# Two-compartment transparent desiccator cabinet for static-sensitive parts

**Who needs it and why**
- Electronics assembly and repair shops keep opened components and boards at the bench between jobs. These must stay dry, clean, visible and free of static charge.

**Storage**
- Two compartments of at least 38 litres, each with its own door
- One shelf in each, for trays up to 350 wide x 380 deep and a 40 N load
- Shelf height set in steps of 15 mm or less, without tools
- A loaded shelf stays put when drawn out 150 mm
- A 50 x 75 mm humidity card readable through each door

**Drying**
- Silica gel, or nitrogen at 0.3 to 10 l/min; never vacuum
- Customers' inlet fitting and relief valve have 1/8 NPT male threads; the valve opens at 12 Pa

**Static**
- Walls and doors dissipative to IEC 61340-5-3 (10^4 to 10^11 ohm)
- Shelf supports and door fittings joined to one ground point, under 10 ohm
- The ground point takes two bare wires up to 2 mm across

**Handling**
- Doors latch with one hand, at 40 N or less
- The latch handle survives 80 N against its stops
- An open door takes a 25 N push at its latch, past the end of its swing
- Stands unfixed with both doors open

**Limits**
- 560 wide x 560 deep x 510 high, handles included
- 20 kg empty
- Indoors, 5 to 45 °C; wiped with water, isopropanol or ethanol

**Volume and maker**
- 1,000 a year
- A laboratory-equipment maker with plastics fabrication, machining and assembly in house, and suppliers for sheet metal, wire, castings, mouldings, extrusions, turned parts, rubber, printing and plating

---

## What the brief comes down to

The hard part is the door. It must seal against a few pascals along its whole edge, yet latch with one hand. The second problem is that a clear plastic box has to be grounded everywhere. I design each shelf for 50 N, the handle for 100 N and an open door for 30 N, which leaves margin over the 40, 80 and 25 N asked.

## Decisions

**1. Stack the compartments.** Side by side, two 350 mm trays need 700 mm, and the limit is 560. Stacked, each chamber is 445 x 445 x 219.5 mm, or 43.5 litres, inside a shell 457 mm wide.

**2. Amber PVC sheet, 6 mm, with a static-dissipative coat on both faces.** Acrylic is clearer, but alcohol crazes it at stressed joints. Glass panels of the same thickness would weigh about 22 kg alone (1.46 m² x 6 mm x 2.5), over the whole limit. PVC takes 12 kg. It also cements, and 6 mm gives an M3 screw two diameters of thread. Ribs, cleats, blocks, pads and posts are sawn and have no coat, so in plain PVC they could hold charge. They are of black PVC that is dissipative throughout.

**3. Seal on a ridge, not on a flat strip.**
- A plain 8 mm strip of soft EPDM sponge at about 0.049 N/mm² pushes with 0.39 N/mm. Round the 1,337 mm seal that is 524 N.
- A strip with one narrow ridge pushes with about 0.14 N/mm, or 187 N.
- The strip is 7.5 mm high and closes to 5.6, a squeeze of 1.9 mm. The catch post's rebate sets this.

**4. Pins beside the post, almost level with the seal.** The pin axis is 3 mm behind the sealing face. The hinge-side ridge, 18 mm from the pin, then wipes about 0.3 mm sideways as it is squeezed. With the pin level with the door's front face, 11.6 mm forward, it would wipe 1.2 mm.

**5. A lever that turns in the plane of the door.** Its tongue drops into a hook on the catch post.
- The hook has a ramp of 2.4 in 12 mm, then a flat land. The ramp draws the door in. On the land the gasket has no slope to turn the lever back.
- The tongue's lead-in adds 0.8 mm, so it can find the hook on a door standing up to 3.2 mm off.
- With friction of 0.4, each newton of pull on the ramp asks 21.2 x 0.6 / 0.92 + 1 = 14.8 N mm. The pivot's spring washer adds 136.
- A stiff door puts about half the gasket load, 96 N, on the hook: 1,560 N mm, or 39 N where the fingers press, 40 mm out. The plain strip would ask 103 N and fail.

**6. Stiffen the door on both faces.** Two PVC ribs, 19 mm deep, run across it and stop 6.6 mm short of the shelf. A folded stainless strip, 209 mm tall, spreads the latch's pull along the free edge. A PVC pad doubles the hinge edge to 12 mm.

**7. Hinge leaves of 3.04 mm stainless 304.** The leaf's elbow lands on the post leaf at 211 degrees and stops the door. A 25 N push at the latch, 457 mm from the pins, gives 12.5 x 427 = 5,340 N mm at each leaf's screw line. The net section there is 25 mm wide: 139 MPa, against a yield of about 205. A 2 mm leaf would see 320 MPa. The post screws pull with up to 340 N each, only 4 MPa over their 9 mm of thread in PVC.

**8. Wire racks and a folded shelf.** Thirteen rails at 12.7 mm pitch give twelve levels, each with a rail above that holds the shelf down. Moulded runners would do the same job, but they would insulate the shelf. The front uprights stand 59.5 mm behind the sealing face, so a shelf balances until it is about 172 mm out.
- On the top rail nothing would hold a shelf down. Two blocks in each chamber, ahead of the top rails, keep it from going in there.
- A tray 100 mm deep at the front edge, with 50 N in it, tips a shelf that is 150 mm out: 50 x 139.5 - 11 x 22.5 = 6,730 N mm. The flanges end 231 mm behind the uprights, so each rail above takes 15 N. The gap of 8.8 mm lets the shelf tip by 2 degrees, plus what the rails give.

**9. One ground net.** The coat conducts only along each face, so every face inside gets its own contact. Outside, the back, bottom and front frame have none and can hold charge: each still needs a foil to the net, which isn't in the model yet.
- Foil tapes outside the shell join racks, keepers and hinges.
- A foil tape inside each door joins the latch screws and the card clip to the hinge screws. Without it, only the door's coat would ground an open latch. It runs under the lower rib, clear of the humidity card, and adds about 0.01 ohm.
- Seven ground screws pass through the walls: five clamp foil and two hold the terminal.
- A tinned brass strap under the terminal joins both poles.
- Seam tapes carry the ground across the cemented corners inside.

**10. Gas in low on the right, out high on the left.** The sheet is too thin for a taper thread, so a 10 mm bush is cemented into each wall. Eight 4.3 mm holes join the chambers behind the frame's middle rail. At 10 l/min the gas passes them at 1.4 m/s and loses about 3 Pa.

## Making it at 1,000 a year

- **Panels, frame, doors:** CNC routed. A laser would release corrosive gas from PVC. The frame's inside corners have R6 for the cutter.
- **Posts, pads, ribs, cleats, blocks:** sawn, the catch post also rebated and rounded, then drilled or tapped in jigs where they take screws.
- **Shelves:** turret punched and folded, with open corners for the bends.
- **Hinge leaves, stiffeners, strap:** laser cut; leaves and stiffeners are then bent.
- **Latch base, lever, keeper:** zinc die castings with draft, chrome plated. The keeper's hook needs a slide in the die.
- **Racks:** wire parts, resistance-welded, then plated.
- **Card clips:** spring strip, formed on a multi-slide.
- **Hinge pins:** cold-headed; the second head is spun over once the leaves are on.
- **Bought:** gasket strip, terminal, bushes, plugs, feet, tapes, screws, nuts and washers.

## Order of assembly

1. Cement bottom, sides, divider, top, shelf blocks and front frame in a square jig. Add posts and bushes.
2. Lay the outer tapes. Fit racks and terminal while the back is open, so no wall screw is more than 93 mm from an open side.
3. Cement the back. Lay the seam tapes; fit feet, plugs and shelves.
4. Build each latch and stake its journal. Pin the hinges.
5. Build each door, with its tape laid before the screws go in, and hang it. Screw on its keeper.

## Check against the brief

| Target | Verdict |
|---|---|
| 560 x 560 x 510 mm | Met: 504 x 501 x 460, over hinges, terminal tabs and levers |
| 20 kg | Met: 17.6 kg calculated |
| 38 litres each | Met: 43.5, less the racks and shelf |
| Trays 350 x 380 | Met: the shelf floor is about 396 x 422 |
| 40 N a shelf | To be tested. An unslotted floor would sag about 2 mm at 50 N; the slots add to that |
| Steps of 15 mm, no tools | Met: 12.7 |
| Shelf stays put at 150 mm | Met with a centred load, which balances to about 172. To be tested with a short tray at the front edge, which tips the shelf against the rails above with 15 N each |
| Humidity card | To be tested: it fits, with 114 mm clear between the ribs and a clip on each door, but its colours are read through amber sheet |
| Purge, 12 Pa valve | 3 Pa lost at the divider. To be tested: passages and outlet are both on the left, so the upper right corner relies on mixing |
| Silica gel, or nitrogen from 0.3 l/min | Plugs shut both ports for gel. To be tested: the leak past the doors, which sets how long gel lasts and whether 0.3 l/min is enough |
| 1/8 NPT fittings | Met: each bush has a 1/8 NPT female thread, 10 mm long |
| Dissipative walls and doors | To be tested when built. Sheet is rated 10^6 to 10^8 ohms a square; ribs, cleats, blocks, pads and posts are ordered at 10^4 to 10^11 ohm throughout, but their cemented seams may not drain them |
| Ground under 10 ohm | To be tested, with each door open: card clips and levers reach the ground point through the door's tape, the hinge pins and, for the levers, a greased pivot |
| Two wires of 2 mm | Met: two 3 mm sockets |
| Latch at 40 N | To be tested: about 24 N expected on a door that bows, 39 on a stiff one. The firmest sponge of its grade would take the stiff one to 49; the lever must then be longer or the sponge softer |
| 80 N on the handle | To be tested: about 76 MPa on the base's stop |
| 25 N on an open door | Met by calculation: 139 MPa in the leaf, against a yield of about 205 |
| Stands with doors open | Met: two 1.5 kg doors, 0.26 m ahead of the front feet, give 0.8 kg m against 3.0; swung round to the left, 1.0 against 2.5; with both shelves 150 mm out and 50 N in a short tray at each front edge, 1.8 against 2.7 |
| 5 to 45 °C, cleaning | The sheet serves to 60 °C and takes alcohol. To be tested: the coat's resistance after repeated wiping, and the gasket's set after long closure at 45 °C |

**Trade-offs I accept**
- The chambers share their air, so opening one door lets some damp into the other.
- The door bows. I expect about 1 mm of squeeze at the middle of the long edges; a leak test must confirm it.
- Hinge play lets the free edge droop about 1 mm of the 5 it has over the bench.
- Nothing holds an open door in place.

## Shelves that tip out, and what is to be measured

The shelf has no front stop, and the model that follows has none: let go 250 mm out with 50 N on it, it prises each rail above with about 20 N, and drawn further it drops. It needs stops that release without tools and catch it just past 150 mm out. Tabs that meet the rails' sloping front bends won't do alone: with 1.5 mm of play on each side of the shelf, one can meet its bend 6 mm before the other and skew the shelf. A guide that keeps it square has to be worked out with the stop.

To be measured before release:
- Whether the rails above hold a loaded shelf that tips. If its ends turn freely, 15 N bends a 3 mm rail to about 320 MPa, and the wire's yield isn't specified: it must be, or the rails made thicker.
- Whether the cemented seams drain the ribs, cleats and blocks. Pads and posts also touch grounded metal.
- The resistance from card clips and levers to the ground point, through the hinge pins and the levers' greased pivots.

All of it holds up release, as do the foils still missing outside; the shelf comes first, since it can drop its load on someone.

design.py (build123d, millimetres) builds the pieces and their assembly, and ends with product, the parts list, where each made piece names the folder of its shop programs. Its other words: bodies: what moves as one, the first standing still; joins: how the copies of a body hold; joints: a tree, each at 0 in the pose drawn; after: joints that move first; holds_by: the pair that keeps a setting, or hand, or load; flexible: thin and springy; stops: copies that meet at the end of a range; followers: pushed along until they touch; order: each copy with the way it comes from, and how far; show: about six seconds of the product at work; comes_out: pulls right out; carries: the load of its use; yearly: how many are made in a year; spec: the ratings, loads, sizes and flows of such a product. Part 1 of 2:

FILE: design.py
"""Two-chamber desiccator cabinet in static-dissipative PVC."""
from math import cos, radians, sin, tan

from build123d import *


# Shell: y = 0 is the sealing face of the front frame
SIZE, T, EDGE_R = 457, 6, 2
HALF, INNER, DEPTH = SIZE / 2, SIZE / 2 - T, SIZE - T
FOOT_D, FOOT_H, FOOT_X, FOOT_IN = 12, 3, 172, 20  # the feet lift the lower door 5 off the bench
BOTTOM, MID, TOP = FOOT_H, FOOT_H + HALF, FOOT_H + SIZE
OPENING_W, OPENING_H, OPENING_R = 438, 196, 6  # behind the gaskets
CLEAT, REAR_CLEAT_L, SIDE_CLEAT_L = 6, 430, DEPTH - T
HINGE_POST_W, HINGE_POST_D, CATCH_POST_W, CATCH_POST_D, POST_R = 12.7, 22, 18, 30, 1.5
HINGE_LIP, CATCH_LIP = 10, 2  # the frame stands out past the walls, and both posts seat behind it
M3_CLOSE, M3_CLEAR, M3_LOOSE, M4_CLOSE, M4_CLEAR = 3.2, 3.4, 3.6, 4.3, 4.5
FLAT_HEAD, SEAT_D = {3: (5.6, 0.35), 4: (7.5, 0.45)}, {3: 6.5, 4: 9.2}  # DIN 965 heads (across, rim) and their 90 degree seats
SINK = {d: (SEAT_D[d] - across) / 2 - rim for d, (across, rim) in FLAT_HEAD.items()}
M3_WASHER_T, WIDE_WASHER_T, M4_WASHER_T = 0.5, 0.8, 0.8
STAR_T = 0.4  # serrated washers are drawn flat

# Gas: in low on the right, up through the divider, out high on the left. Both ports are plugged for use with silica gel.
PORTS = {1: (41, BOTTOM + 65), -1: (312, TOP - 21)}  # side: (y, z); the inlet takes a tube fitting, the outlet a 12 Pa relief valve
PORT_D, BUSH_D, BUSH_L = 13.8, 13.7, 10  # the sheet is too thin for a taper thread, so a bush is cemented in
NPT_D, NPT_PITCH, PLUG_L, PLUG_KEY = 10.3, 25.4 / 27, 8, 4.8  # 1/8 NPT; its 1:16 taper is drawn parallel
PASSAGE_D, PASSAGES = 4.3, [(-190 + 10 * n, 10 - INNER) for n in range(8)]  # behind the frame's middle rail

# Doors
DOOR_H, DOOR_R, DOOR_LEFT, DOOR_RIGHT, PAD_W = 224, 2, -233, 227.5, 29
DOOR_Z = (MID + 114.5, MID - 114.5)
GASKET_W, GASKET_T, GAP = 8, 7.5, 5.6  # 1.9 of squeeze (25%), of which play and the door's bow leave 1 at the least
GASKET_BODY, RIDGE_FLANK, RIDGE_R = 5, 30, 0.5  # the narrow ridge seals with a load that the latch can draw in
DOOR_FACE = -GAP - T
RIB_L, RIB_H, RIB_D, RIB_BEVEL, RIB_X, RIB_Z = 392, 11, 19, 45, -15, 62.5
STEEL_T = 0.91
STIFFENER_W, STIFFENER_H, STIFFENER_RETURN = 39, 209, 6.5
STIFFENER_X = DOOR_RIGHT + 2 * STEEL_T
CLIP_X, CLIP_W, CLIP_T, CLIP_R, CLIP_GRIP = (-10, 50), 12, 0.38, 1.6, 0.1
CLIP_LIP, CLIP_ARM, CLIP_TIP, CLIP_TIP_R, CLIP_FLARE = 6, 46, 6, 4, 35
CLIP_JAW_FREE, CLIP_ARM_FREE = 6, -4  # off the rib, the jaws toe in and the arm leans toward the door

# Foil tape
TAPE_W, TAPE_T, TAPE_Y = 12.7, 0.1, 443
HINGE_TAPE_Z, SEAM_TAPE_L, SEAM_TAPE_X, SEAM_TAPE_Y = MID - 12, 25, 195, 20
DOOR_TAPE_X, DOOR_TAPE_Z = -218, -75  # between the gasket and the ribs, and under the lower rib, where the card clip's foot rests on it

# Hinges: the knuckle stands beside the post, level with the gasket, which so closes without wiping
HINGE_Z, LEAF_H, LEAF_T, LEAF_SCREW_Z, LEAF_SLANT = 65.5, 38, 3.04, 12, 15
PIN_D, PIN_HEAD_D, PIN_HEAD_H = 6, 8.5, 1.8
KNUCKLE_R, KNUCKLE_H, KNUCKLE_PLAY, CURL, NOTCH = 3.05, 19, 0.25, 285, 6.5
LEAF_SEAT = HALF + HINGE_POST_W + TAPE_T
PIN_X, PIN_Y = -LEAF_SEAT - LEAF_T - KNUCKLE_R, 3
LEAF_RISE = PIN_Y - DOOR_FACE + T  # from the pin to the pad's face
DOOR_LEAF_L, DOOR_LEAF_SCREW, POST_LEAF_L, POST_LEAF_SCREW = 36.5, 30, 25, 14
DOOR_SWING = 211  # here the door leaf's elbow lands on the post leaf, 22 from the pin and over the post
DOOR_AJAR = 0.35  # over these first degrees of the swing the gasket presses the tongue onto the keeper's ramp
PIN_L = LEAF_H + KNUCKLE_PLAY  # between its heads

# Latches: the lever turns in the plane of the door, and its tongue drops into the keeper's hook
LATCH_X, LATCH_TURN, DRAFT, CAST_R = 210, 90, 2, 0.5
BASE_W, BASE_H, BASE_T, BASE_SCREW, BASE_WALL = 19, 50, 5, 17.5, 1.8
BASE_POCKET = (14.5, 22)
LEVER_H, LEVER_NOSE, LEVER_HEEL, LEVER_SHOULDER, LEVER_NECK, LEVER_TIP = 26, 9, -9, -12, -40, -53
LEVER_W, NECK_W, GRIP_T, LEVER_WALL, LEVER_DRAFT = 22, 11.5, 4.5, 2.3, 3
GRIP_FALL, TIP_FALL = 1.5, 7
HUB_R, TONGUE_L, TONGUE_W, TONGUE_T = 16, 33, 12, 4.5
TONGUE_RAMP, TONGUE_LEAD = 2, 0.8  # it finds the hook on a door that stands 3.2 off, before the gasket loads it
JOURNAL_D, JOURNAL_PLAY, WAVE_GAP = 5.9, 0.2, 0.7
JOURNAL_L = BASE_WALL + WAVE_GAP
WAVE_D, WAVE_BORE, WAVE_T, WAVE_FREE, WAVE_NEWTONS = 11, 6.4, 0.5, 1, 95  # DIN 137 A, drawn free: staking presses it down by 0.3, to this preload
TENON_D, STAKE_D, STAKE_H, WASHER_D, WASHER_BORE, WASHER_T = 4.1, 6, 1, 12, 4.3, 1
COLLAR_D, COLLAR_BORE, COLLAR_H, WEB_T, WEB_PLAY = 12.6, 6.9, 4, 2.6, 0.4  # quarter-turn stop inside the lever
KEEPER_W, KEEPER_H, KEEPER_T, KEEPER_SCREW = 15, 50, 4.5, 18.5
HOOK_H, HOOK_FOOT, HOOK_TOP, HOOK_RAMP, HOOK_LEAD = 14.2, -9.5, 10, 12, 2.4
KEEPER_X = HALF + (CATCH_POST_W + CATCH_LIP) / 2
REBATE_Y = T - DOOR_FACE - CATCH_POST_D / 2  # the catch post's shoulder, from its middle: it sets the gasket's squeeze
BASE_Y = DOOR_FACE - STEEL_T

# Racks and shelves
RACK_Z = (MID + 116, MID - 116)
RACK_Y, RACK_SPAN, RACK_SCREW = 212, 305, 90
UPRIGHT_D, UPRIGHT_L, FLAT_L = 4, 191, 11
FLAT_T, FLAT_W = 0.4 * UPRIGHT_D, 1.96 * UPRIGHT_D
RAIL_D, RAILS, RAIL_PITCH, RAIL_X, RAIL_BEND, RAIL_R, RAIL_TAIL = 3, 13, 12.7, 208.5, 27, 5, 1.5
UPRIGHT_X = INNER - UPRIGHT_D / 2
CROSSING = (UPRIGHT_D + RAIL_D) / 2 - 0.1  # each end of a rail lies across an upright; of the weld's set-down of 0.5 only a trace is drawn
RAIL_REACH = (UPRIGHT_X - RAIL_X - CROSSING * cos(radians(RAIL_BEND))) / sin(radians(RAIL_BEND))  # from the bend to the weld
RAIL_SLANT = RAIL_REACH + RAIL_TAIL
RAIL_RUN = RACK_SPAN + 2 * (CROSSING * sin(radians(RAIL_BEND)) - RAIL_REACH * cos(radians(RAIL_BEND)))
SHELF_W, TRAY_W, SHELF_L, TRAY_H, LIP_H, FLANGE_R, RELIEF = 434, 398, 424, 12.7, 9, 6, 3.5
LEAD_W, LEAD_L = 5, 30  # the flanges' tapered ends lead a skewed shelf past the uprights
BLOCK_Y, BLOCK_Z, BLOCK_H = 33, 88, 24  # ahead of the top rails, which only hold a shelf down
SHELF_Y, SHELF_LEVEL = 232, 1
SHELF_Z = [z + SHELF_LEVEL * RAIL_PITCH + RAIL_D / 2 + STEEL_T - TRAY_H for z in RACK_Z]
SLOT_W, SLOT_L, SLOT_PITCH, COLUMNS, ROWS, ROW_PITCH, FIRST_ROW, PLAIN_COLUMNS = 2.4, 25.4, 5.08, 71, 5, 33.3, 41, 19

# Ground terminal: both poles are soldered to a strap, which both screws are threaded through and draw onto the rear tape
TERMINAL_L, TERMINAL_W, TERMINAL_T, TERMINAL_SCREWS, TERMINAL_BODY = 55, 23, 4, 46, (35, 21, 15)
TAB_W, TAB_PITCH, TAB_TRAVEL, TAB_Y, WIRE_D, WIRE_Y, WIRE_DEPTH = 11, 20, 3, -3, 3, 6, 9
CONTACT_D, CONTACT_L, SOLDER_PIN_D, SOLDER_HOLE_D = 4, 7, 1.5, 1.6
STRAP_L, STRAP_W, STRAP_T, STRAP_RECESS = 53, 18, 1.52, 1.3  # under the terminal
TERMINAL_X = HALF + TAPE_T + STRAP_T - STRAP_RECESS
FRONT_Y, REAR_Y, TOP_SCREW_Z = RACK_Y - RACK_SPAN / 2, RACK_Y + RACK_SPAN / 2, RACK_Z[0] + RACK_SCREW
POLE_Y = REAR_Y + TERMINAL_SCREWS

# Holes in the walls, as (side, y, z). The plain ones are tapped. Ground screws pass through, and are held still while the nut inside is tightened.
RACK_HOLES = [(s, y, z + dz) for s in (1, -1) for z in RACK_Z for y in (FRONT_Y, REAR_Y) for dz in (RACK_SCREW, -RACK_SCREW)]
LINK_Z = (RACK_Z[0] - RACK_SCREW, RACK_Z[1] + RACK_SCREW)
TAPE_HOLES = [*[(s, FRONT_Y, z) for s in (1, -1) for z in LINK_Z], (-1, REAR_Y, TOP_SCREW_Z)]
TERMINAL_HOLES = [(1, y, TOP_SCREW_Z) for y in (REAR_Y, POLE_Y)]
NUT_HOLES = TAPE_HOLES + TERMINAL_HOLES
PLAIN_HOLES = [h for h in RACK_HOLES if h not in NUT_HOLES]
HINGE_SCREWS = [h + s for h in (HINGE_Z, -HINGE_Z) for s in (LEAF_SCREW_Z, -LEAF_SCREW_Z)]
DOOR_HINGE_HOLES = [(PIN_X + DOOR_LEAF_SCREW, z) for z in HINGE_SCREWS]
DOOR_LATCH_HOLES = [(LATCH_X, z) for z in (BASE_SCREW, -BASE_SCREW)]
POST_HINGE_HOLES = [(PIN_Y + POST_LEAF_SCREW, z + dz) for z in DOOR_Z for dz in HINGE_SCREWS]
KEEPER_HOLES = [z + dz for z in DOOR_Z for dz in (KEEPER_SCREW, -KEEPER_SCREW)]
KEEPER_TAP = 15

LOW = (Align.CENTER, Align.CENTER, Align.MIN)
HIGH = (Align.CENTER, Align.CENTER, Align.MAX)


def span(x0, x1, y0, y1, r=0):
    """A rectangle between its limits."""
    with BuildSketch(mode=Mode.PRIVATE) as s, Locations(((x0 + x1) / 2, (y0 + y1) / 2)):
        RectangleRounded(abs(x1 - x0), abs(y1 - y0), r) if r else Rectangle(abs(x1 - x0), abs(y1 - y0))
    return s.sketch


def strip(points, t, r):
    """The section of a strip t thick along its middle line, bent to the inside radius r."""
    with BuildSketch(mode=Mode.PRIVATE) as s:
        with BuildLine():
            FilletPolyline(*points, radius=r + t / 2)
        trace(line_width=t)
    return s.sketch


def on_wall(holes, side):
    return [(side * y, z) for s, y, z in holes if s == side]


def make_wall(side):
    with BuildPart() as p:
        with BuildSketch():
            add(span(side * T, side * SIZE, BOTTOM, TOP))
        extrude(amount=T)
        fillet([e for e in p.edges().group_by(Axis.Z)[-1] if abs(e.center().X) > T + 1], EDGE_R)
        for holes, d in ((PLAIN_HOLES, 3), (NUT_HOLES, M3_CLOSE), ([(side, *PORTS[side])], PORT_D)):
            with Locations(on_wall(holes, side)):
                Hole(d / 2)
    return p.part


def make_right_wall():
    return make_wall(1)


def make_left_wall():
    return make_wall(-1)


def make_deck():
    """Top and bottom."""
    with BuildPart() as p:
        Box(2 * INNER, DEPTH, T, align=LOW)
    return p.part


def make_back():
    with BuildPart() as p:
        Box(2 * INNER, 2 * INNER, T, align=LOW)
    return p.part


def make_divider():
    with BuildPart() as p:
        add(make_back())
        with Locations(PASSAGES):
            Hole(PASSAGE_D / 2)
    return p.part


def make_front_frame():
    with BuildPart() as p:
        with BuildSketch():
            add(span(-HALF - HINGE_LIP, HALF + CATCH_LIP, BOTTOM, TOP))
            with Locations([(0, z) for z in DOOR_Z]):
                RectangleRounded(OPENING_W, OPENING_H, OPENING_R, mode=Mode.SUBTRACT)
        extrude(amount=T)
    return p.part


def make_cleat(length):
    with BuildPart() as p:
        Box(length, CLEAT, CLEAT)
    return p.part


def make_side_cleat():
    return make_cleat(SIDE_CLEAT_L)


def make_rear_cleat():
    return make_cleat(REAR_CLEAT_L)


def make_level_block():
    """Cut from the hinge post's bar, it keeps a shelf off the top rail."""
    with BuildPart() as p:
        Box(HINGE_POST_W, HINGE_POST_D, BLOCK_H)
    return p.part


def make_hinge_post():
    with BuildPart() as p:
        Box(HINGE_POST_W, HINGE_POST_D, SIZE, align=LOW)
        with BuildSketch(Plane.YZ):
            with Locations([(y - T - HINGE_POST_D / 2, z - BOTTOM) for y, z in POST_HINGE_HOLES]):
                Circle(3 / 2)
        extrude(amount=HINGE_POST_W, both=True, mode=Mode.SUBTRACT)
    return p.part


def make_catch_post():
    with BuildPart() as p:
        with BuildSketch():
            RectangleRounded(CATCH_POST_W, CATCH_POST_D, POST_R)
            add(span(-CATCH_POST_W, CATCH_LIP - CATCH_POST_W / 2, -CATCH_POST_D, REBATE_Y), mode=Mode.SUBTRACT)
        extrude(amount=SIZE)
        with Locations(Plane.XZ.offset(CATCH_POST_D / 2)), Locations([(CATCH_LIP / 2, z - BOTTOM) for z in KEEPER_HOLES]):
            Hole(4 / 2, KEEPER_TAP)
            Hole(3.3 / 2, KEEPER_TAP + 3)
    return p.part


def make_door():
    with BuildPart() as p:
        with BuildSketch():
            add(span(DOOR_LEFT, DOOR_RIGHT, -DOOR_H / 2, DOOR_H / 2, DOOR_R))
        extrude(amount=T)
        with Locations(DOOR_HINGE_HOLES):
            Hole(M3_CLOSE / 2)
        with Locations(DOOR_LATCH_HOLES):
            Hole(M4_CLOSE / 2)
    return p.part


def make_hinge_pad():
    with BuildPart() as p:
        with BuildSketch():
            add(span(DOOR_LEFT, DOOR_LEFT + PAD_W, -DOOR_H / 2, DOOR_H / 2))
        extrude(amount=T)
        with Locations(DOOR_HINGE_HOLES):
            Hole(M3_CLOSE / 2)
    return p.part


def make_door_rib():
    short = RIB_L / 2 - RIB_D * tan(radians(RIB_BEVEL))
    with BuildPart() as p:
        with BuildSketch():
            Polygon((-RIB_L / 2, 0), (RIB_L / 2, 0), (short, RIB_D), (-short, RIB_D), align=None)
        extrude(amount=RIB_H / 2, both=True)
    return p.part


def make_gasket():
    """Four lengths of ridged strip, mitred and bonded at the corners. The body is stuck flush with the door's edge, and only the ridge meets the frame."""
    w, h, flank = GASKET_W, DOOR_H / 2, radians(RIDGE_FLANK)
    left, right, top = DOOR_LEFT + w / 2, DOOR_RIGHT - w / 2, h - w / 2
    apex = GASKET_T - RIDGE_R + RIDGE_R / sin(flank)
    half = (apex - GASKET_BODY) * tan(flank)
    with BuildPart() as p:
        with BuildSketch():
            add(span(DOOR_LEFT, DOOR_RIGHT, -h, h, DOOR_R))
            add(span(DOOR_LEFT + w, DOOR_RIGHT - w, w - h, h - w), mode=Mode.SUBTRACT)
        extrude(amount=-GASKET_BODY)
        with BuildLine() as path:
            Polyline((0, top), (left, top), (left, -top), (right, -top), (right, top), close=True)
        with BuildSketch(Plane.YZ) as s:
            Polygon((top + half, -GASKET_BODY), (top - half, -GASKET_BODY), (top, -apex), align=None)
            fillet(s.vertices().sort_by(Axis.Y)[0], RIDGE_R)
        sweep(path=path.wire(), transition=Transition.RIGHT)
    return p.part


def stiffener_line():
    t, x = STEEL_T, STIFFENER_X
    return [(x - STIFFENER_W, t / 2), (x - t / 2, t / 2), (x - t / 2, t - STIFFENER_RETURN)]


def make_stiffener():
    with BuildPart() as p:
        with BuildSketch(Plane.XZ):
            add(strip(stiffener_line(), STEEL_T, STEEL_T))
        extrude(amount=STIFFENER_H / 2, both=True)
        with Locations(DOOR_LATCH_HOLES):
            Hole(M4_CLEAR / 2)
    return p.part


def clip_line():
    """The clip's middle line, as (off the door, up from the rib's middle)."""
    face, jaw, back = CLIP_T / 2, RIB_H / 2 - CLIP_GRIP + CLIP_T / 2, RIB_D + CLIP_R + CLIP_T / 2
    flare = radians(CLIP_FLARE)
    return [(face, -jaw - CLIP_LIP), (face, -jaw), (back, -jaw), (back, jaw), (face, jaw), (face, jaw + CLIP_ARM),
            (face + CLIP_TIP * sin(flare), jaw + CLIP_ARM + CLIP_TIP * cos(flare))]


def make_card_clip():
    """Grips the rib; its arm holds a humidity card against the door."""
    with BuildPart() as p:
        with BuildSketch(Plane.YZ):
            add(strip(clip_line(), CLIP_T, CLIP_R))
        extrude(amount=CLIP_W / 2, both=True)
        fillet([e for e in p.edges() if abs(e.length - CLIP_T) < 0.01 and e.center().Z > CLIP_ARM], CLIP_TIP_R)
    return p.part


def knuckle(way):
    """The section of a curl round the pin, from +x on, counter-clockwise (1) or clockwise (-1)."""
    with BuildSketch(mode=Mode.PRIVATE) as s:
        with BuildLine():
            CenterArc((0, 0), KNUCKLE_R + LEAF_T / 2, 0, way * CURL)
        trace(line_width=LEAF_T)
    return s.sketch


def door_leaf_line():
    """The leaf's middle line: its tip, the elbow, and the shoulder beside the knuckle."""
    r, y, a = KNUCKLE_R + LEAF_T / 2, -LEAF_RISE - LEAF_T / 2, radians(LEAF_SLANT)
    return [(DOOR_LEAF_L, y), (r / cos(a) - y * tan(a), y), (r * cos(a) + NOTCH * sin(a), r * sin(a) - NOTCH * cos(a))]


def make_door_leaf():
    t = LEAF_T
    with BuildPart() as p:
        with BuildSketch():
            add(strip(door_leaf_line(), t, t))
        extrude(amount=LEAF_H / 2, both=True)
        with BuildSketch():
            add([knuckle(1), span(KNUCKLE_R, KNUCKLE_R + t, -NOTCH - 1, 0)], rotation=LEAF_SLANT)
        extrude(amount=KNUCKLE_H / 2, both=True)
        with Locations(Plane.XZ.offset(LEAF_RISE + t)), Locations([(DOOR_LEAF_SCREW, s * LEAF_SCREW_Z) for s in (1, -1)]):
            CounterSinkHole(M3_CLEAR / 2, SEAT_D[3] / 2, t + 1, 90)
    return p.part


def make_post_leaf():
    with BuildPart() as p:
        with BuildSketch():
            add([knuckle(-1), span(KNUCKLE_R, KNUCKLE_R + LEAF_T, 0, POST_LEAF_L)])
        extrude(amount=LEAF_H / 2, both=True)
        Box(2 * NOTCH, 2 * NOTCH, KNUCKLE_H + 2 * KNUCKLE_PLAY, mode=Mode.SUBTRACT)
        with Locations(inward(1, KNUCKLE_R, POST_LEAF_SCREW, 0)), GridLocations(0, 2 * LEAF_SCREW_Z, 1, 2):
            CounterSinkHole(M3_CLEAR / 2, SEAT_D[3] / 2, LEAF_T + 1, 90)
    return p.part


def make_hinge_pin(staked=True):
    """Headed at the top; the lower end is spun over to a depth stop once the leaves are on, so that it is captive and turns in both."""
    with BuildPart() as p:
        Cylinder(PIN_HEAD_D / 2, PIN_HEAD_H, align=LOW)
        Cylinder(PIN_D / 2, PIN_L, align=HIGH)
        with Locations((0, 0, -PIN_L)):
            d = PIN_HEAD_D if staked else PIN_D
            Cylinder(d / 2, PIN_HEAD_H * (PIN_HEAD_D / d) ** 2, align=HIGH)
    return p.part


def screw_seats(top, pitch):
    """Two cast holes for DIN 965 M4 countersunk screws, with draft."""
    r, lean = M4_CLEAR / 2, tan(radians(DRAFT))
    with BuildPart(mode=Mode.PRIVATE) as p:
        with BuildSketch(Plane.XZ):
            neck = top - (SEAT_D[4] / 2 - r)
            Polygon((0, 0), (r - neck * lean, 0), (r, neck), (SEAT_D[4] / 2, top), (0, top), align=None)
        revolve(axis=Axis.Z)
    return [Pos(0, y) * p.part for y in (pitch, -pitch)]


def base_pocket():
    with BuildPart(mode=Mode.PRIVATE) as p:
        with BuildSketch():
            RectangleRounded(*BASE_POCKET, 3)
        extrude(amount=BASE_T - BASE_WALL, taper=2 * DRAFT)
        fillet(p.edges().group_by(Axis.Z)[-1], CAST_R)
    return p.part


def make_latch_base():
    with BuildPart() as p:
        with BuildSketch():
            RectangleRounded(BASE_W, BASE_H, 3)
        extrude(amount=BASE_T, taper=DRAFT)
        fillet(p.edges().group_by(Axis.Z)[-1], 1.2)
        add([base_pocket(), *screw_seats(BASE_T, BASE_SCREW)], mode=Mode.SUBTRACT)
        Hole((JOURNAL_D + JOURNAL_PLAY) / 2)
        with BuildSketch(Plane.XY.offset(BASE_T)):  # the lever's web swings in the collar's gap
            Circle(COLLAR_D / 2)
            Circle(COLLAR_BORE / 2, mode=Mode.SUBTRACT)
            add(span(-WEB_T / 2, COLLAR_D, -WEB_T / 2 - WEB_PLAY, COLLAR_D), mode=Mode.SUBTRACT)
        extrude(amount=COLLAR_H, taper=DRAFT)
    return p.part


def lever_underside():
    """All that lies under the lever: its surface is also the parting of the die."""
    grip, far = LEVER_H - GRIP_T, 100
    with BuildPart(mode=Mode.PRIVATE) as p:
        with BuildSketch(Plane.XZ) as s:
            Polygon((-far, -far), (far, -far), (far, 0), (LEVER_HEEL, 0), (LEVER_SHOULDER - 8, grip), (LEVER_NECK - 4, grip - GRIP_FALL),
                    (LEVER_TIP - 1, grip - TIP_FALL), (-far, grip - TIP_FALL), align=None)
            fillet([v for v in s.vertices() if LEVER_TIP < v.X < LEVER_SHOULDER], 6)
        extrude(amount=far, both=True)
    return p.part


def lever_pocket():
    half, x0, x1 = LEVER_W / 2 - LEVER_WALL, LEVER_SHOULDER - 12, LEVER_NOSE - LEVER_WALL
    narrow = half - (LEVER_W - NECK_W) / 2 * (x0 - LEVER_SHOULDER) / (LEVER_NECK - LEVER_SHOULDER)
    with BuildPart(mode=Mode.PRIVATE) as p:
        with BuildSketch() as s:
            Polygon((x0, -narrow), (LEVER_SHOULDER, -half), (x1, -half), (x1, half), (LEVER_SHOULDER, half), (x0, narrow), align=None)
            fillet(s.vertices(), 2)
        extrude(amount=LEVER_H - 3, taper=LEVER_DRAFT)
        fillet(p.edges().group_by(Axis.Z)[-1], CAST_R)
    return p.part


def make_latch_lever(staked=True):
    half, neck = LEVER_W / 2, NECK_W / 2
    with BuildPart() as p:
        with BuildSketch():
            side = [(LEVER_NOSE, half), (LEVER_SHOULDER, half), (LEVER_NECK, neck), (LEVER_TIP, neck)]
            Polygon(*side, *[(x, -y) for x, y in side[::-1]], align=None)
        extrude(amount=LEVER_H + 1)
        draft(p.faces().filter_by(Axis.Z, reverse=True), Plane.XY, LEVER_DRAFT)
        corners = p.edges().filter_by(Plane.XY, reverse=True).sort_by(Axis.X)
        fillet(corners[2:-2], 25)
        corners = p.edges().filter_by(Plane.XY, reverse=True).sort_by(Axis.X)
        fillet(corners[:2] + corners[-2:], 2)
        with BuildSketch(Plane.XZ) as crown:
            Polygon((LEVER_TIP - 1, 0), (TONGUE_L, 0), (TONGUE_L, LEVER_H), (LEVER_SHOULDER, LEVER_H), (LEVER_NECK - 5, LEVER_H - GRIP_FALL),
                    (LEVER_TIP - 1, LEVER_H - TIP_FALL + 1), align=None)
            fillet([v for v in crown.vertices() if LEVER_TIP < v.X < 0], 8)
        extrude(amount=LEVER_W, both=True, mode=Mode.INTERSECT)
        tops = Shell([f for f in p.faces() if f.normal_at().Z > 0.5])
        fillet([e for e in tops.edges() if abs(e.center().Y) > 1 or e.length < NECK_W - 4 and e.center().X < LEVER_TIP + 2 or e.center().X > LEVER_NOSE - 2], 1)
        add(lever_underside(), mode=Mode.SUBTRACT)
        with BuildSketch() as s:  # hub and tongue
            Circle(HUB_R)
            add(span(LEVER_NOSE - 4, HUB_R, -half + 0.5, half - 0.5), mode=Mode.INTERSECT)
            add(span(LEVER_NOSE - 4, TONGUE_L, -TONGUE_W / 2, TONGUE_W / 2, 3))
        extrude(amount=TONGUE_T, taper=LEVER_DRAFT)
        with BuildSketch(Plane.YZ.offset(HUB_R + 1)):  # lead-in of the tongue
            Polygon((-TONGUE_W / 2, TONGUE_T - TONGUE_LEAD), (TONGUE_RAMP - TONGUE_W / 2, TONGUE_T), (-TONGUE_W / 2, TONGUE_T), align=None)
        extrude(amount=TONGUE_L, mode=Mode.SUBTRACT)
        add(lever_pocket(), mode=Mode.SUBTRACT)
        with BuildSketch():  # post and web that carry the journal
            Circle(JOURNAL_D / 2)
        extrude(amount=LEVER_H - 2, taper=-0.7)
        with BuildSketch():
            add(span(0, LEVER_NOSE - 2, -WEB_T / 2, WEB_T / 2))
        extrude(amount=LEVER_H - 2, taper=-0.7)
        Cylinder(JOURNAL_D / 2, JOURNAL_L, align=HIGH)
        with Locations((0, 0, -JOURNAL_L)):
            Cylinder(TENON_D / 2, WASHER_T, align=HIGH)
        with Locations((0, 0, -JOURNAL_L - WASHER_T)):
            d = STAKE_D if staked else TENON_D
            Cylinder(d / 2, STAKE_H * (STAKE_D / d) ** 2, align=HIGH)
    return p.part


def keeper_slot(length=KEEPER_W):
    """The room for the tongue: a floor that stops it, a land that holds it, and a ramp that draws the door in."""
    land, floor = STEEL_T + BASE_T + TONGUE_T - TAPE_T, -TONGUE_W / 2
    with BuildPart(mode=Mode.PRIVATE) as p:
        with BuildSketch(Plane.YZ.offset(-KEEPER_W / 2)) as s:
            Polygon((floor, KEEPER_T), (HOOK_TOP, KEEPER_T), (HOOK_TOP, land + HOOK_LEAD), (HOOK_TOP - HOOK_RAMP, land), (floor, land), align=None)
            fillet(s.vertices().group_by(Axis.X)[0], CAST_R)
        extrude(amount=length, taper=-1)
    return p.part


def make_keeper():
    with BuildPart() as p:
        with BuildSketch():
            RectangleRounded(KEEPER_W, KEEPER_H, 1.5)
        extrude(amount=KEEPER_T, taper=DRAFT / 2)
        fillet(p.edges().group_by(Axis.Z)[-1], 0.5)
        with BuildSketch():
            add(span(-KEEPER_W / 2, KEEPER_W / 2, HOOK_FOOT, HOOK_TOP))
        extrude(amount=HOOK_H, taper=DRAFT / 2)
        fillet(p.edges().group_by(Axis.Z)[-1], 0.6)
        add([keeper_slot(), *screw_seats(KEEPER_T, KEEPER_SCREW)], mode=Mode.SUBTRACT)
    return p.part


def make_rack_upright():
    """Its flats lie on the wall, at +x."""
    r, end = UPRIGHT_D / 2, UPRIGHT_L / 2
    with BuildPart() as p:
        Cylinder(r, end - FLAT_L - 1.2 * UPRIGHT_D, align=LOW)
        with BuildSketch(Plane.XY.offset(end - FLAT_L - 1.2 * UPRIGHT_D)):
            Circle(r)
        with BuildSketch(Plane.XY.offset(end - FLAT_L)) as flat, Locations((r - FLAT_T / 2, 0)):
            Rectangle(FLAT_T, FLAT_W)
        loft()
        extrude(flat.sketch, amount=FLAT_L)
        with Locations(Plane.YZ), Locations((0, RACK_SCREW)):
            Hole(M3_LOOSE / 2)
        mirror(about=Plane.XY)
    return p.part


def make_rack_rail():
    a = radians(RAIL_BEND)
    x, y = RAIL_SLANT * sin(a), RAIL_RUN / 2 + RAIL_SLANT * cos(a)
    with BuildPart() as p:
        with BuildLine() as path:
            FilletPolyline((x, -y), (0, -RAIL_RUN / 2), (0, RAIL_RUN / 2), (x, y), radius=RAIL_R)
        with BuildSketch(Plane(path.line @ 0, z_dir=path.line % 0)):
            Circle(RAIL_D / 2)
        sweep()
    return p.part


def shelf_slots():
    columns = [c - COLUMNS // 2 for c in range(COLUMNS)]
    return [(c * SLOT_PITCH, s * (FIRST_ROW + row * ROW_PITCH)) for s in (1, -1) for row in range(ROWS) for c in columns if row or abs(c) > PLAIN_COLUMNS // 2]


def shelf_lines():
    """The middle lines across the shelf and along it."""
    floor, wall, lip = STEEL_T / 2, (TRAY_W - STEEL_T) / 2, (SHELF_L - STEEL_T) / 2
    halves = [(wall, floor), (wall, TRAY_H - floor), (SHELF_W / 2, TRAY_H - floor)], [(lip, floor), (lip, LIP_H)]
    return [[(-x, z) for x, z in half[::-1]] + half for half in halves]


def make_shelf():
    t, (across, along) = STEEL_T, shelf_lines()
    with BuildPart() as p:
        with BuildSketch(Plane.XZ):
            add(strip(across, t, t))
        extrude(amount=SHELF_L / 2 - RELIEF, both=True)
        with BuildSketch():
            x, y = SHELF_W / 2, SHELF_L / 2 - RELIEF
            side = [(x - LEAD_W, -y), (x, LEAD_L - y), (x, y - LEAD_L), (x - LEAD_W, y)]
            plan = Polygon(*side, *[(-u, -v) for u, v in side], align=None)
            fillet([v for v in plan.vertices() if abs(v.Y) > y - 1], FLANGE_R)
        extrude(amount=TRAY_H, mode=Mode.INTERSECT)
        with BuildSketch(Plane.YZ):
            add(strip(along, t, t))
        extrude(amount=TRAY_W / 2 - RELIEF, both=True)
        slot = Solid.make_box(SLOT_W, SLOT_L, 3 * t, Plane((-SLOT_W / 2, -SLOT_L / 2, -t)))
        add(Compound([Pos(x, y) * slot for x, y in shelf_slots()]), mode=Mode.SUBTRACT)
    return p.part


def make_front_tape():
    """From under each keeper, round the post, to the front screws of both right racks."""
    t, w, post, rear = TAPE_T, TAPE_W / 2, HALF + CATCH_POST_W, DOOR_FACE + CATCH_POST_D
    with BuildPart() as p:
        for z in DOOR_Z:
            with BuildSketch(Plane.XY.offset(z)):
                add(span(KEEPER_X, post + t, DOOR_FACE - t, rear + t))
                add(span(HALF, post, rear, rear + t))
                add(span(HALF, HALF + t, rear, FRONT_Y))
                add(span(HALF, post, DOOR_FACE, rear), mode=Mode.SUBTRACT)
            extrude(amount=w, both=True)
            with Locations((KEEPER_X, DOOR_FACE - t / 2, z)):
                Box(TAPE_W, t, KEEPER_H - 2)
        with Locations((HALF + t / 2, FRONT_Y, MID)):
            Box(t, TAPE_W, DOOR_Z[0] - DOOR_Z[1] + TAPE_W)
        with Locations(Plane.YZ), Locations([(FRONT_Y, z) for z in LINK_Z]):
            Hole(M3_CLEAR / 2)
        with Locations(Plane.XZ.offset(-DOOR_FACE + t)), Locations([(KEEPER_X, z) for z in KEEPER_HOLES]):
            Hole(M4_CLEAR / 2, 2 * t)
    return p.part


def make_left_tape():
    """It joins the front screws of both left racks, and runs on round the post and under the hinges."""
    t, w, post, rear = TAPE_T, TAPE_W / 2, HALF + HINGE_POST_W, T + HINGE_POST_D
    hinge_y = PIN_Y + POST_LEAF_SCREW
    with BuildPart() as p:
        with BuildSketch(Plane.XY.offset(HINGE_TAPE_Z)):
            add([span(-post - t, -post, hinge_y, rear + t), span(-post, -HALF, rear, rear + t), span(-HALF - t, -HALF, rear, FRONT_Y)])
        extrude(amount=w, both=True)
        with Locations((-HALF - t / 2, FRONT_Y, MID)):
            Box(t, TAPE_W, LINK_Z[0] - LINK_Z[1] + 20)
        with Locations((-post - t / 2, hinge_y, MID)):
            Box(t, TAPE_W, DOOR_Z[0] - DOOR_Z[1] + 2 * HINGE_Z + LEAF_H)
        with Locations(Plane.YZ), Locations([(FRONT_Y, z) for z in LINK_Z] + POST_HINGE_HOLES):
            Hole(M3_CLEAR / 2)
    return p.part


def make_seam_tape():
    """Folded into an inside corner, it joins the coats of two panels across their cemented seam."""
    with BuildPart() as p:
        with BuildSketch(Plane.YZ):
            add([span(0, TAPE_W / 2, 0, TAPE_T), span(0, TAPE_T, 0, TAPE_W / 2)])
        extrude(amount=SEAM_TAPE_L / 2, both=True)
    return p.part


def make_door_tape():
    """Inside the door, it joins the latch screws and the card clip to the hinge screws."""
    w, low = TAPE_W / 2, DOOR_TAPE_Z - TAPE_W / 2
    with BuildPart() as p:
        with BuildSketch():
            add([span(DOOR_TAPE_X - w, DOOR_TAPE_X + w, low, -low), span(DOOR_TAPE_X, LATCH_X, low, low + TAPE_W),
                 span(LATCH_X - w, LATCH_X + w, low, BASE_SCREW + w)])
        extrude(amount=-TAPE_T)
        with Locations(DOOR_HINGE_HOLES):
            Hole(M3_CLEAR / 2)
        with Locations(DOOR_LATCH_HOLES):
            Hole(M4_CLEAR / 2)
    return p.part


def make_rear_tape():
    """From under the terminal, over the top, to the upper left rack."""
    t, w, inside = TAPE_T, TAPE_W / 2, INNER - TAPE_W / 2
    with BuildPart() as p:
        for s, y in ((1, POLE_Y), (-1, REAR_Y)):
            with BuildSketch(Plane.XZ.offset(-y)):
                add(strip([(s * inside, TOP + t / 2), (s * (HALF + t / 2), TOP + t / 2), (s * (HALF + t / 2), TOP_SCREW_Z - 10)], t, EDGE_R))
            extrude(amount=w, both=True)
            with BuildSketch(Plane.XY.offset(TOP)):
                add([span(s * inside - w, s * inside + w, y - w, TAPE_Y + w), span(0, s * inside, TAPE_Y - w, TAPE_Y + w)])
            extrude(amount=t)
        with Locations((HALF + t / 2, (REAR_Y + POLE_Y) / 2, TOP_SCREW_Z)):
            Box(t, TERMINAL_SCREWS + TAPE_W, TAPE_W)
        with Locations(Plane.YZ), Locations(on_wall(TERMINAL_HOLES, 1)):
            Hole(M3_CLEAR / 2)
    return p.part


def make_ground_strap():
    with BuildPart() as p:
        with BuildSketch():
            RectangleRounded(STRAP_L, STRAP_W, 1)
        extrude(amount=STRAP_T)
        with GridLocations(TERMINAL_SCREWS, 0, 2, 1):
            Hole(3 / 2)
        with Locations((0, WIRE_Y)), GridLocations(TAB_PITCH, 0, 2, 1):
            Hole(SOLDER_HOLE_D / 2)
    return p.part


def make_terminal_contact():
    """The socket that the tab's jaw presses the wire against, and its solder pin; z = 0 is the floor of the wire hole."""
    with BuildPart() as p:
        with Locations((0, 0, -1)):
            Cylinder(CONTACT_D / 2, CONTACT_L, align=LOW)
        Cylinder(WIRE_D / 2, CONTACT_L, align=LOW, mode=Mode.SUBTRACT)
        Cylinder(SOLDER_PIN_D / 2, TERMINAL_BODY[2] - WIRE_DEPTH, align=HIGH)
    return p.part


def make_terminal():
    """Two-pole spring terminal, hollow underneath."""
    length, width, high = TERMINAL_BODY
    with BuildPart() as p:
        with BuildSketch():
            RectangleRounded(TERMINAL_L, TERMINAL_W, 1)
        extrude(amount=TERMINAL_T)
        Box(length, width, high, align=LOW)
        fillet(p.edges().group_by(Axis.Z)[-1], 1)
        Box(STRAP_L + 0.4, STRAP_W + 0.4, STRAP_RECESS, align=LOW, mode=Mode.SUBTRACT)
        with GridLocations(TERMINAL_SCREWS, 0, 2, 1):
            Hole(M3_CLEAR / 2)
        with Locations((0, 0, high)), GridLocations(TAB_PITCH, 0, 2, 1):
            with Locations((0, TAB_Y)):
                Box(TAB_W + 0.4, 10.4, 6 + TAB_TRAVEL, align=HIGH, mode=Mode.SUBTRACT)
            with Locations((0, WIRE_Y)):
                Hole(WIRE_D / 2, WIRE_DEPTH)
            with Locations((0, WIRE_Y, -WIRE_DEPTH)):
                add(make_terminal_contact(), mode=Mode.SUBTRACT)
    return p.part


def make_terminal_tab():
    """Pressed in, it frees the wire; its spring and jaw are inside the terminal."""
    with BuildPart() as p:
        with BuildSketch(Plane.YZ):
            Polygon((-5, -6), (5, -6), (5, 3.5), (-7, 7), (-7, 4), (-5, 3.2), align=None)
            with Locations([(y, 3.5 + (5 - y) * 3.5 / 12) for y in range(-5, 5, 2)]):
                Circle(0.5, mode=Mode.SUBTRACT)
        extrude(amount=TAB_W / 2, both=True)
    return p.part


def make_port_bush():
    with BuildPart() as p:
        Cylinder(BUSH_D / 2, BUSH_L, align=HIGH)
        chamfer(p.edges().sort_by(Axis.Z)[0], 0.8)
        Hole(NPT_D / 2)
    return p.part


def make_port_plug():
    """1/8 NPT, flush with the wall. It seals on its taper, with PTFE tape."""
    with BuildPart() as p:
        Cylinder(NPT_D / 2, PLUG_L, align=HIGH)
        with BuildSketch():
            RegularPolygon(PLUG_KEY / 2, 6, major_radius=False)
        extrude(amount=-5, mode=Mode.SUBTRACT)
    return p.part


def cross_recess(top, width):
    with BuildPart(mode=Mode.PRIVATE) as p:
        for plane in (Plane.XZ, Plane.YZ):
            with BuildSketch(plane):
                Polygon((-width / 2, top), (-width / 8, top - width / 2), (width / 8, top - width / 2), (width / 2, top), align=None)
            extrude(amount=width / 9, both=True)
    return p.part


def make_pan_screw(length):
    """ISO 7045 M3."""
    with BuildPart() as p:
        Cylinder(2.8, 2.4, align=LOW)
        fillet(p.edges().sort_by(Axis.Z)[-1], 1.3)
        Cylinder(1.5, length, align=HIGH)
        add(cross_recess(2.4, 3), mode=Mode.SUBTRACT)
    return p.part


def make_flat_screw(d, length):
    """DIN 965."""
    across, rim = FLAT_HEAD[d]
    with BuildPart() as p:
        Cylinder(across / 2, rim, align=HIGH)
        with Locations((0, 0, -rim)):
            Cone(d / 2, across / 2, (across - d) / 2, align=HIGH)
        Cylinder(d / 2, length, align=HIGH)
        add(cross_recess(0, d), mode=Mode.SUBTRACT)
    return p.part


def make_nut(d, flats, high=None):
    """ISO 4032, or ISO 10511 with its collar up to high."""
    with BuildPart() as p:
        with BuildSketch():
            RegularPolygon(flats / 2, 6, major_radius=False)
        extrude(amount=0.8 * d)
        if high:
            Cylinder(0.47 * flats, high, align=LOW)
            fillet(p.edges().sort_by(Axis.Z)[-1], 0.5)
        Hole(d / 2)
    return p.part


def make_foot():
    with BuildPart() as p:
        Cylinder(FOOT_D / 2, FOOT_H, align=HIGH)
        fillet(p.edges().sort_by(Axis.Z)[0], 1)
    return p.part


def make_washer(bore, d, high):
    with BuildPart() as p:
        Cylinder(d / 2, high, align=LOW)
        Hole(bore / 2)
    return p.part


def make_wave_washer():
    with BuildPart() as p:
        with BuildSketch(Plane.XZ):
            with BuildLine():
                ThreePointArc((-WAVE_D / 2, WAVE_T / 2), (0, WAVE_FREE - WAVE_T / 2), (WAVE_D / 2, WAVE_T / 2))
            trace(line_width=WAVE_T)
        extrude(amount=WAVE_D, both=True)
        Cylinder(WAVE_D / 2, WAVE_FREE + 1, align=LOW, mode=Mode.INTERSECT)
        Hole(WAVE_BORE / 2)
    return p.part


def front(x, y, z):
    """A place whose z points to the viewer."""
    return Location(Plane.XZ.offset(-y)) * Pos(x, z)


def back(x, y, z):
    return front(x, y, z) * Rot(0, 180, 0)


def outward(side, x, y, z):
    """A place whose z points out through that side wall."""
    return Location(Plane((side * x, y, z), x_dir=(0, side, 0), z_dir=(side, 0, 0)))


def inward(side, x, y, z):
    return outward(side, x, y, z) * Rot(0, 180, 0)

if __name__ == "__main__":
    deck, side_cleat, rear_cleat, foot = make_deck(), make_side_cleat(), make_rear_cleat(), make_foot()
    seam_tape, bush, plug = make_seam_tape(), make_port_bush(), make_port_plug()
    door_tape, block = make_door_tape(), make_level_block()
    door, pad, rib, gasket, stiffener, clip = make_door(), make_hinge_pad(), make_door_rib(), make_gasket(), make_stiffener(), make_card_clip()
    door_leaf, post_leaf, pin = make_door_leaf(), make_post_leaf(), make_hinge_pin()
    base, lever, keeper = make_latch_base(), make_latch_lever(), make_keeper()
    upright, rail, shelf, tab, contact = make_rack_upright(), make_rack_rail(), make_shelf(), make_terminal_tab(), make_terminal_contact()
    screw8, screw16, screw20 = map(make_pan_screw, (8, 16, 20))
    post_screw, door_screw, keeper_screw, latch_screw = make_flat_screw(3, 12), make_flat_screw(3, 20), make_flat_screw(4, 16), make_flat_screw(4, 20)
    plain_nut, nut3, nut4, star = make_nut(3, 5.5), make_nut(3, 5.5, 4), make_nut(4, 7, 5), make_washer(3.2, 6, STAR_T)
    washer3, wide3, washer4 = make_washer(3.2, 7, M3_WASHER_T), make_washer(3.2, 9, WIDE_WASHER_T), make_washer(4.3, 9, M4_WASHER_T)
    wave, washer = make_wave_washer(), make_washer(WASHER_BORE, WASHER_D, WASHER_T)
    hinges = [Pos(PIN_X, PIN_Y, z + dz) for z in DOOR_Z for dz in (HINGE_Z, -HINGE_Z)]
    racks = [Pos(0, RACK_Y, z) * Rot(0, 0, a) for a in (0, 180) for z in RACK_Z]
    seams = [at for floor, ceiling in ((MID + T / 2, TOP - T), (BOTTOM + T, MID - T / 2)) for at in (
        Pos(INNER, SEAM_TAPE_Y, floor) * Rot(0, 0, 90), Pos(SEAM_TAPE_X, DEPTH, floor) * Rot(0, 0, 180), Pos(SEAM_TAPE_X, T, floor), Pos(SEAM_TAPE_X, T, ceiling) * Rot(0, 180, 0))]
    seats = {(s, y, z): inward(s, INNER - (FLAT_T if (s, y, z) in RACK_HOLES else WIDE_WASHER_T), y, z) for s, y, z in PLAIN_HOLES + NUT_HOLES}
    terminal = outward(1, TERMINAL_X, (REAR_Y + POLE_Y) / 2, TOP_SCREW_Z)
    cleat_z, lever_y = MID - T / 2 - CLEAT / 2, BASE_Y - BASE_T
    assembly = Compound(children=[
        *[Pos(0, T + DEPTH / 2, z) * deck for z in (BOTTOM, TOP - T)],  # Deck
        outward(1, INNER, 0, 0) * make_right_wall(),  # Right wall-1
        outward(-1, INNER, 0, 0) * make_left_wall(),  # Left wall-1
        front(0, SIZE, MID) * make_back(),  # Back-1
        Pos(0, HALF, MID - T / 2) * make_divider(),  # Divider-1
        front(0, T, 0) * make_front_frame(),  # Front frame-1
        *[Pos(s * (INNER - CLEAT / 2), HALF, cleat_z) * Rot(0, 0, 90) * side_cleat for s in (1, -1)],  # Side cleat
        *[Pos(0, DEPTH - CLEAT / 2, z) * rear_cleat for z in (cleat_z, TOP - T - CLEAT / 2)],  # Rear cleat
        *[Pos(s * (INNER - HINGE_POST_W / 2), BLOCK_Y, z + BLOCK_Z) * block for s in (1, -1) for z in RACK_Z],  # Level block
        Pos(-HALF - HINGE_POST_W / 2, T + HINGE_POST_D / 2, BOTTOM) * make_hinge_post(),  # Hinge post-1
        Pos(HALF + CATCH_POST_W / 2, DOOR_FACE + CATCH_POST_D / 2, BOTTOM) * make_catch_post(),  # Catch post-1
        *[Pos(s * FOOT_X, y, BOTTOM) * foot for s in (1, -1) for y in (FOOT_IN, SIZE - FOOT_IN)],  # Foot
        *[front(0, -GAP, z) * door for z in DOOR_Z],  # Door
        *[front(0, DOOR_FACE, z) * pad for z in DOOR_Z],  # Hinge pad
        *[Pos(RIB_X, -GAP, z + dz) * rib for z in DOOR_Z for dz in (RIB_Z, -RIB_Z)],  # Door rib
        *[front(0, -GAP, z) * gasket for z in DOOR_Z],  # Gasket
        *[front(0, DOOR_FACE, z) * stiffener for z in DOOR_Z],  # Stiffener
        *[Pos(x, TAPE_T - GAP, z - RIB_Z) * clip for x, z in zip(CLIP_X, DOOR_Z)],  # Card clip
        *[at * door_leaf for at in hinges],  # Door leaf
        *[at * post_leaf for at in hinges],  # Post leaf
        *[at * Pos(0, 0, LEAF_H / 2) * pin for at in hinges],  # Hinge pin
        *[front(x, DOOR_FACE - T - LEAF_T + SINK[3], z + dz) * door_screw for z in DOOR_Z for x, dz in DOOR_HINGE_HOLES],  # Door screw
        *[back(x, TAPE_T - GAP, z + dz) * washer3 for z in DOOR_Z for x, dz in DOOR_HINGE_HOLES],  # Door washer
        *[back(x, TAPE_T + M3_WASHER_T - GAP, z + dz) * plain_nut for z in DOOR_Z for x, dz in DOOR_HINGE_HOLES],  # Door nut
        *[outward(-1, LEAF_SEAT + LEAF_T - SINK[3], y, z) * post_screw for y, z in POST_HINGE_HOLES],  # Post screw
        *[front(LATCH_X, BASE_Y, z) * base for z in DOOR_Z],  # Latch base
        *[front(LATCH_X, lever_y, z) * lever for z in DOOR_Z],  # Latch lever
        *[back(LATCH_X, lever_y + BASE_WALL, z) * wave for z in DOOR_Z],  # Wave washer
        *[back(LATCH_X, lever_y + JOURNAL_L, z) * washer for z in DOOR_Z],  # Pivot washer
        *[front(x, lever_y + SINK[4], z + dz) * latch_screw for z in DOOR_Z for x, dz in DOOR_LATCH_HOLES],  # Latch screw
        *[back(x, TAPE_T - GAP, z + dz) * washer4 for z in DOOR_Z for x, dz in DOOR_LATCH_HOLES],  # Latch washer
        *[back(x, TAPE_T + M4_WASHER_T - GAP, z + dz) * nut4 for z in DOOR_Z for x, dz in DOOR_LATCH_HOLES],  # Latch nut
        *[front(KEEPER_X, DOOR_FACE - TAPE_T, z) * keeper for z in DOOR_Z],  # Keeper
        *[front(KEEPER_X, DOOR_FACE - TAPE_T - KEEPER_T + SINK[4], z) * keeper_screw for z in KEEPER_HOLES],  # Keeper screw
        *[at * Pos(UPRIGHT_X, s * RACK_SPAN / 2) * upright for at in racks for s in (-1, 1)],  # Rack upright
        *[at * Pos(RAIL_X, 0, (k - RAILS // 2) * RAIL_PITCH) * rail for at in racks for k in range(RAILS)],  # Rack rail
        *[at * star for at in seats.values()],  # Lock washer
        *[seats[h] * Pos(0, 0, STAR_T) * screw8 for h in PLAIN_HOLES],  # Rack screw
        *[outward(s, HALF + TAPE_T, y, z) * wide3 for s, y, z in TAPE_HOLES],  # Ground washer
        inward(1, INNER, POLE_Y, TOP_SCREW_Z) * wide3,  # Ground washer-6
        *[outward(s, HALF + TAPE_T + WIDE_WASHER_T, y, z) * screw16 for s, y, z in TAPE_HOLES],  # Ground screw
        *[outward(s, TERMINAL_X + TERMINAL_T, y, z) * screw20 for s, y, z in TERMINAL_HOLES],  # Terminal screw
        *[seats[h] * Pos(0, 0, STAR_T) * nut3 for h in NUT_HOLES],  # Ground nut
        *[Pos(0, SHELF_Y, z) * shelf for z in SHELF_Z],  # Shelf
        Location() * make_front_tape(),  # Front tape-1
        Location() * make_left_tape(),  # Left tape-1
        Location() * make_rear_tape(),  # Rear tape-1
        *[at * seam_tape for at in seams],  # Seam tape
        *[front(0, -GAP, z) * door_tape for z in DOOR_Z],  # Door tape
        terminal * Pos(0, 0, STRAP_RECESS - STRAP_T) * make_ground_strap(),  # Ground strap-1
        terminal * make_terminal(),  # Terminal-1
        *[terminal * Pos(s * TAB_PITCH / 2, WIRE_Y, TERMINAL_BODY[2] - WIRE_DEPTH) * contact for s in (-1, 1)],  # Terminal contact
        terminal * Pos(-TAB_PITCH / 2, TAB_Y, TERMINAL_BODY[2]) * tab,  # Black tab-1
        terminal * Pos(TAB_PITCH / 2, TAB_Y, TERMINAL_BODY[2]) * tab,  # Red tab-1
        *[outward(s, HALF, *at) * bush for s, at in PORTS.items()],  # Port bush
        outward(1, HALF, *PORTS[1]) * plug,  # Port plug-1
        outward(-1, HALF, *PORTS[-1]) * plug,  # Outlet plug-1
    ])


def made(folder, material, finish, **more):
    return {"folder": folder, "material": material, "finish": finish, **more}


def male(d, pitch, start, length):
    return [{"male": True, "d": d, "pitch": pitch, "from": [0, 0, -start], "to": [0, 0, -length]}]


def flat_screw(d, pitch, length):
    across, rim = FLAT_HEAD[d]
    return {"bought": f"DIN 965 M{d}x{length} countersunk cross-head screw", "material": STAINLESS, "finish": "stainless steel", "threads": male(d, pitch, rim + (across - d) / 2, length)}


AMBER, OLIVE, STAINLESS = "#b9b060 clear plastic", "#7f7f55 clear plastic", "stainless steel 304"
WIRE = "cold-heading steel C10C"
TERMINAL = "two-pole push-tab spring terminal 55 x 23 with solder pins"
PLUG = {"bought": "1/8 NPT flush hex-socket pipe plug", "material": "PVC", "threads": male(NPT_D, NPT_PITCH, 0, PLUG_L)}
TAPE = {"bought": "self-adhesive aluminium foil tape 12.7 x 0.1, conductive adhesive", "material": "aluminium 1050-H14", "finish": "aluminium"}

X, Y, Z, NX, NY, NZ = [1, 0, 0], [0, 1, 0], [0, 0, 1], [-1, 0, 0], [0, -1, 0], [0, 0, -1]
LEVELS = {1: "upper", 2: "lower"}
RACKS = {1: 1, 2: 1, 3: -1, 4: -1}  # number: side


def nth(piece, k, each=1):
    """The copies of a piece that belong to the k-th door, hinge or rack."""
    return [f"{piece}-{(k - 1) * each + n}" for n in range(1, each + 1)]


def put(copies, way, travel=30):
    return {"put": copies.split(", ") if isinstance(copies, str) else copies, "from": way, "travel": travel}


def by_side(piece, holes, out, travel=25):
    """Puts screws, washers or nuts on both walls, from outside (1) or inside (-1)."""
    sides = {s: [f"{piece}-{n}" for n, h in enumerate(holes, 1) if h[0] == s] for s in (1, -1)}
    return [put(copies, [s * out, 0, 0], travel) for s, copies in sides.items() if copies]


def rack_steps(k, side):
    rails = nth("Rack rail", k, RAILS)
    return [{"group": f"rack {k}", "steps": [{"put": rails[:1]}, put(nth("Rack upright", k, 2), [side, 0, 0]), put(rails[1:], [-side, 0, 0])]},
            {"put": [f"@rack {k}"], "path": [[-side * 10, 0, 0], [0, SIZE, 0]]}]


def door_steps(k):
    hinges = (2 * k - 1, 2 * k)
    # The journal, both washers and the hub's seat get PTFE cleanroom grease before staking; tongue and keeper stay dry, as a ground contact
    latch = [{"put": [f"Latch base-{k}"]}, put(f"Latch lever-{k}", NY), put(f"Wave washer-{k}", Y), put(f"Pivot washer-{k}", Y)]
    door = [{"put": [f"Door-{k}"]}, put(f"Hinge pad-{k}", NY), put(nth("Door rib", k, 2), Y), put(f"Door tape-{k}", Y), put(f"Stiffener-{k}", NY),
            {"group": f"latch {k}", "steps": latch}, put(f"@latch {k}", NY), put(nth("Latch screw", k, 2), NY),
            put(nth("Latch washer", k, 2), Y), put(nth("Latch nut", k, 2), Y),
            *[{"group": f"hinge {h}", "steps": [{"put": [f"Post leaf-{h}"]}, put(f"Door leaf-{h}", NY), put(f"Hinge pin-{h}", Z, 50)]} for h in hinges],
            *[put(f"@hinge {h}", NY, 50) for h in hinges], put(nth("Door screw", k, 4), NY),
            put(nth("Door washer", k, 4), Y), put(nth("Door nut", k, 4), Y), put(f"Gasket-{k}", Y), put(f"Card clip-{k}", Y)]
    return [{"group": f"door {k}", "steps": door}, put(f"@door {k}", NY, 60), put(nth("Post screw", k, 4), NX),
            put(f"Keeper-{k}", X), put(nth("Keeper screw", k, 2), NY)]


DOOR_PARTS = {"Door": 1, "Door tape": 1, "Hinge pad": 1, "Door rib": 2, "Gasket": 1, "Stiffener": 1, "Card clip": 1, "Door leaf": 2, "Door screw": 4,
              "Door washer": 4, "Door nut": 4, "Latch base": 1, "Wave washer": 1, "Latch screw": 2, "Latch washer": 2, "Latch nut": 2}
WALLS = ("Right wall-1", "Left wall-1")
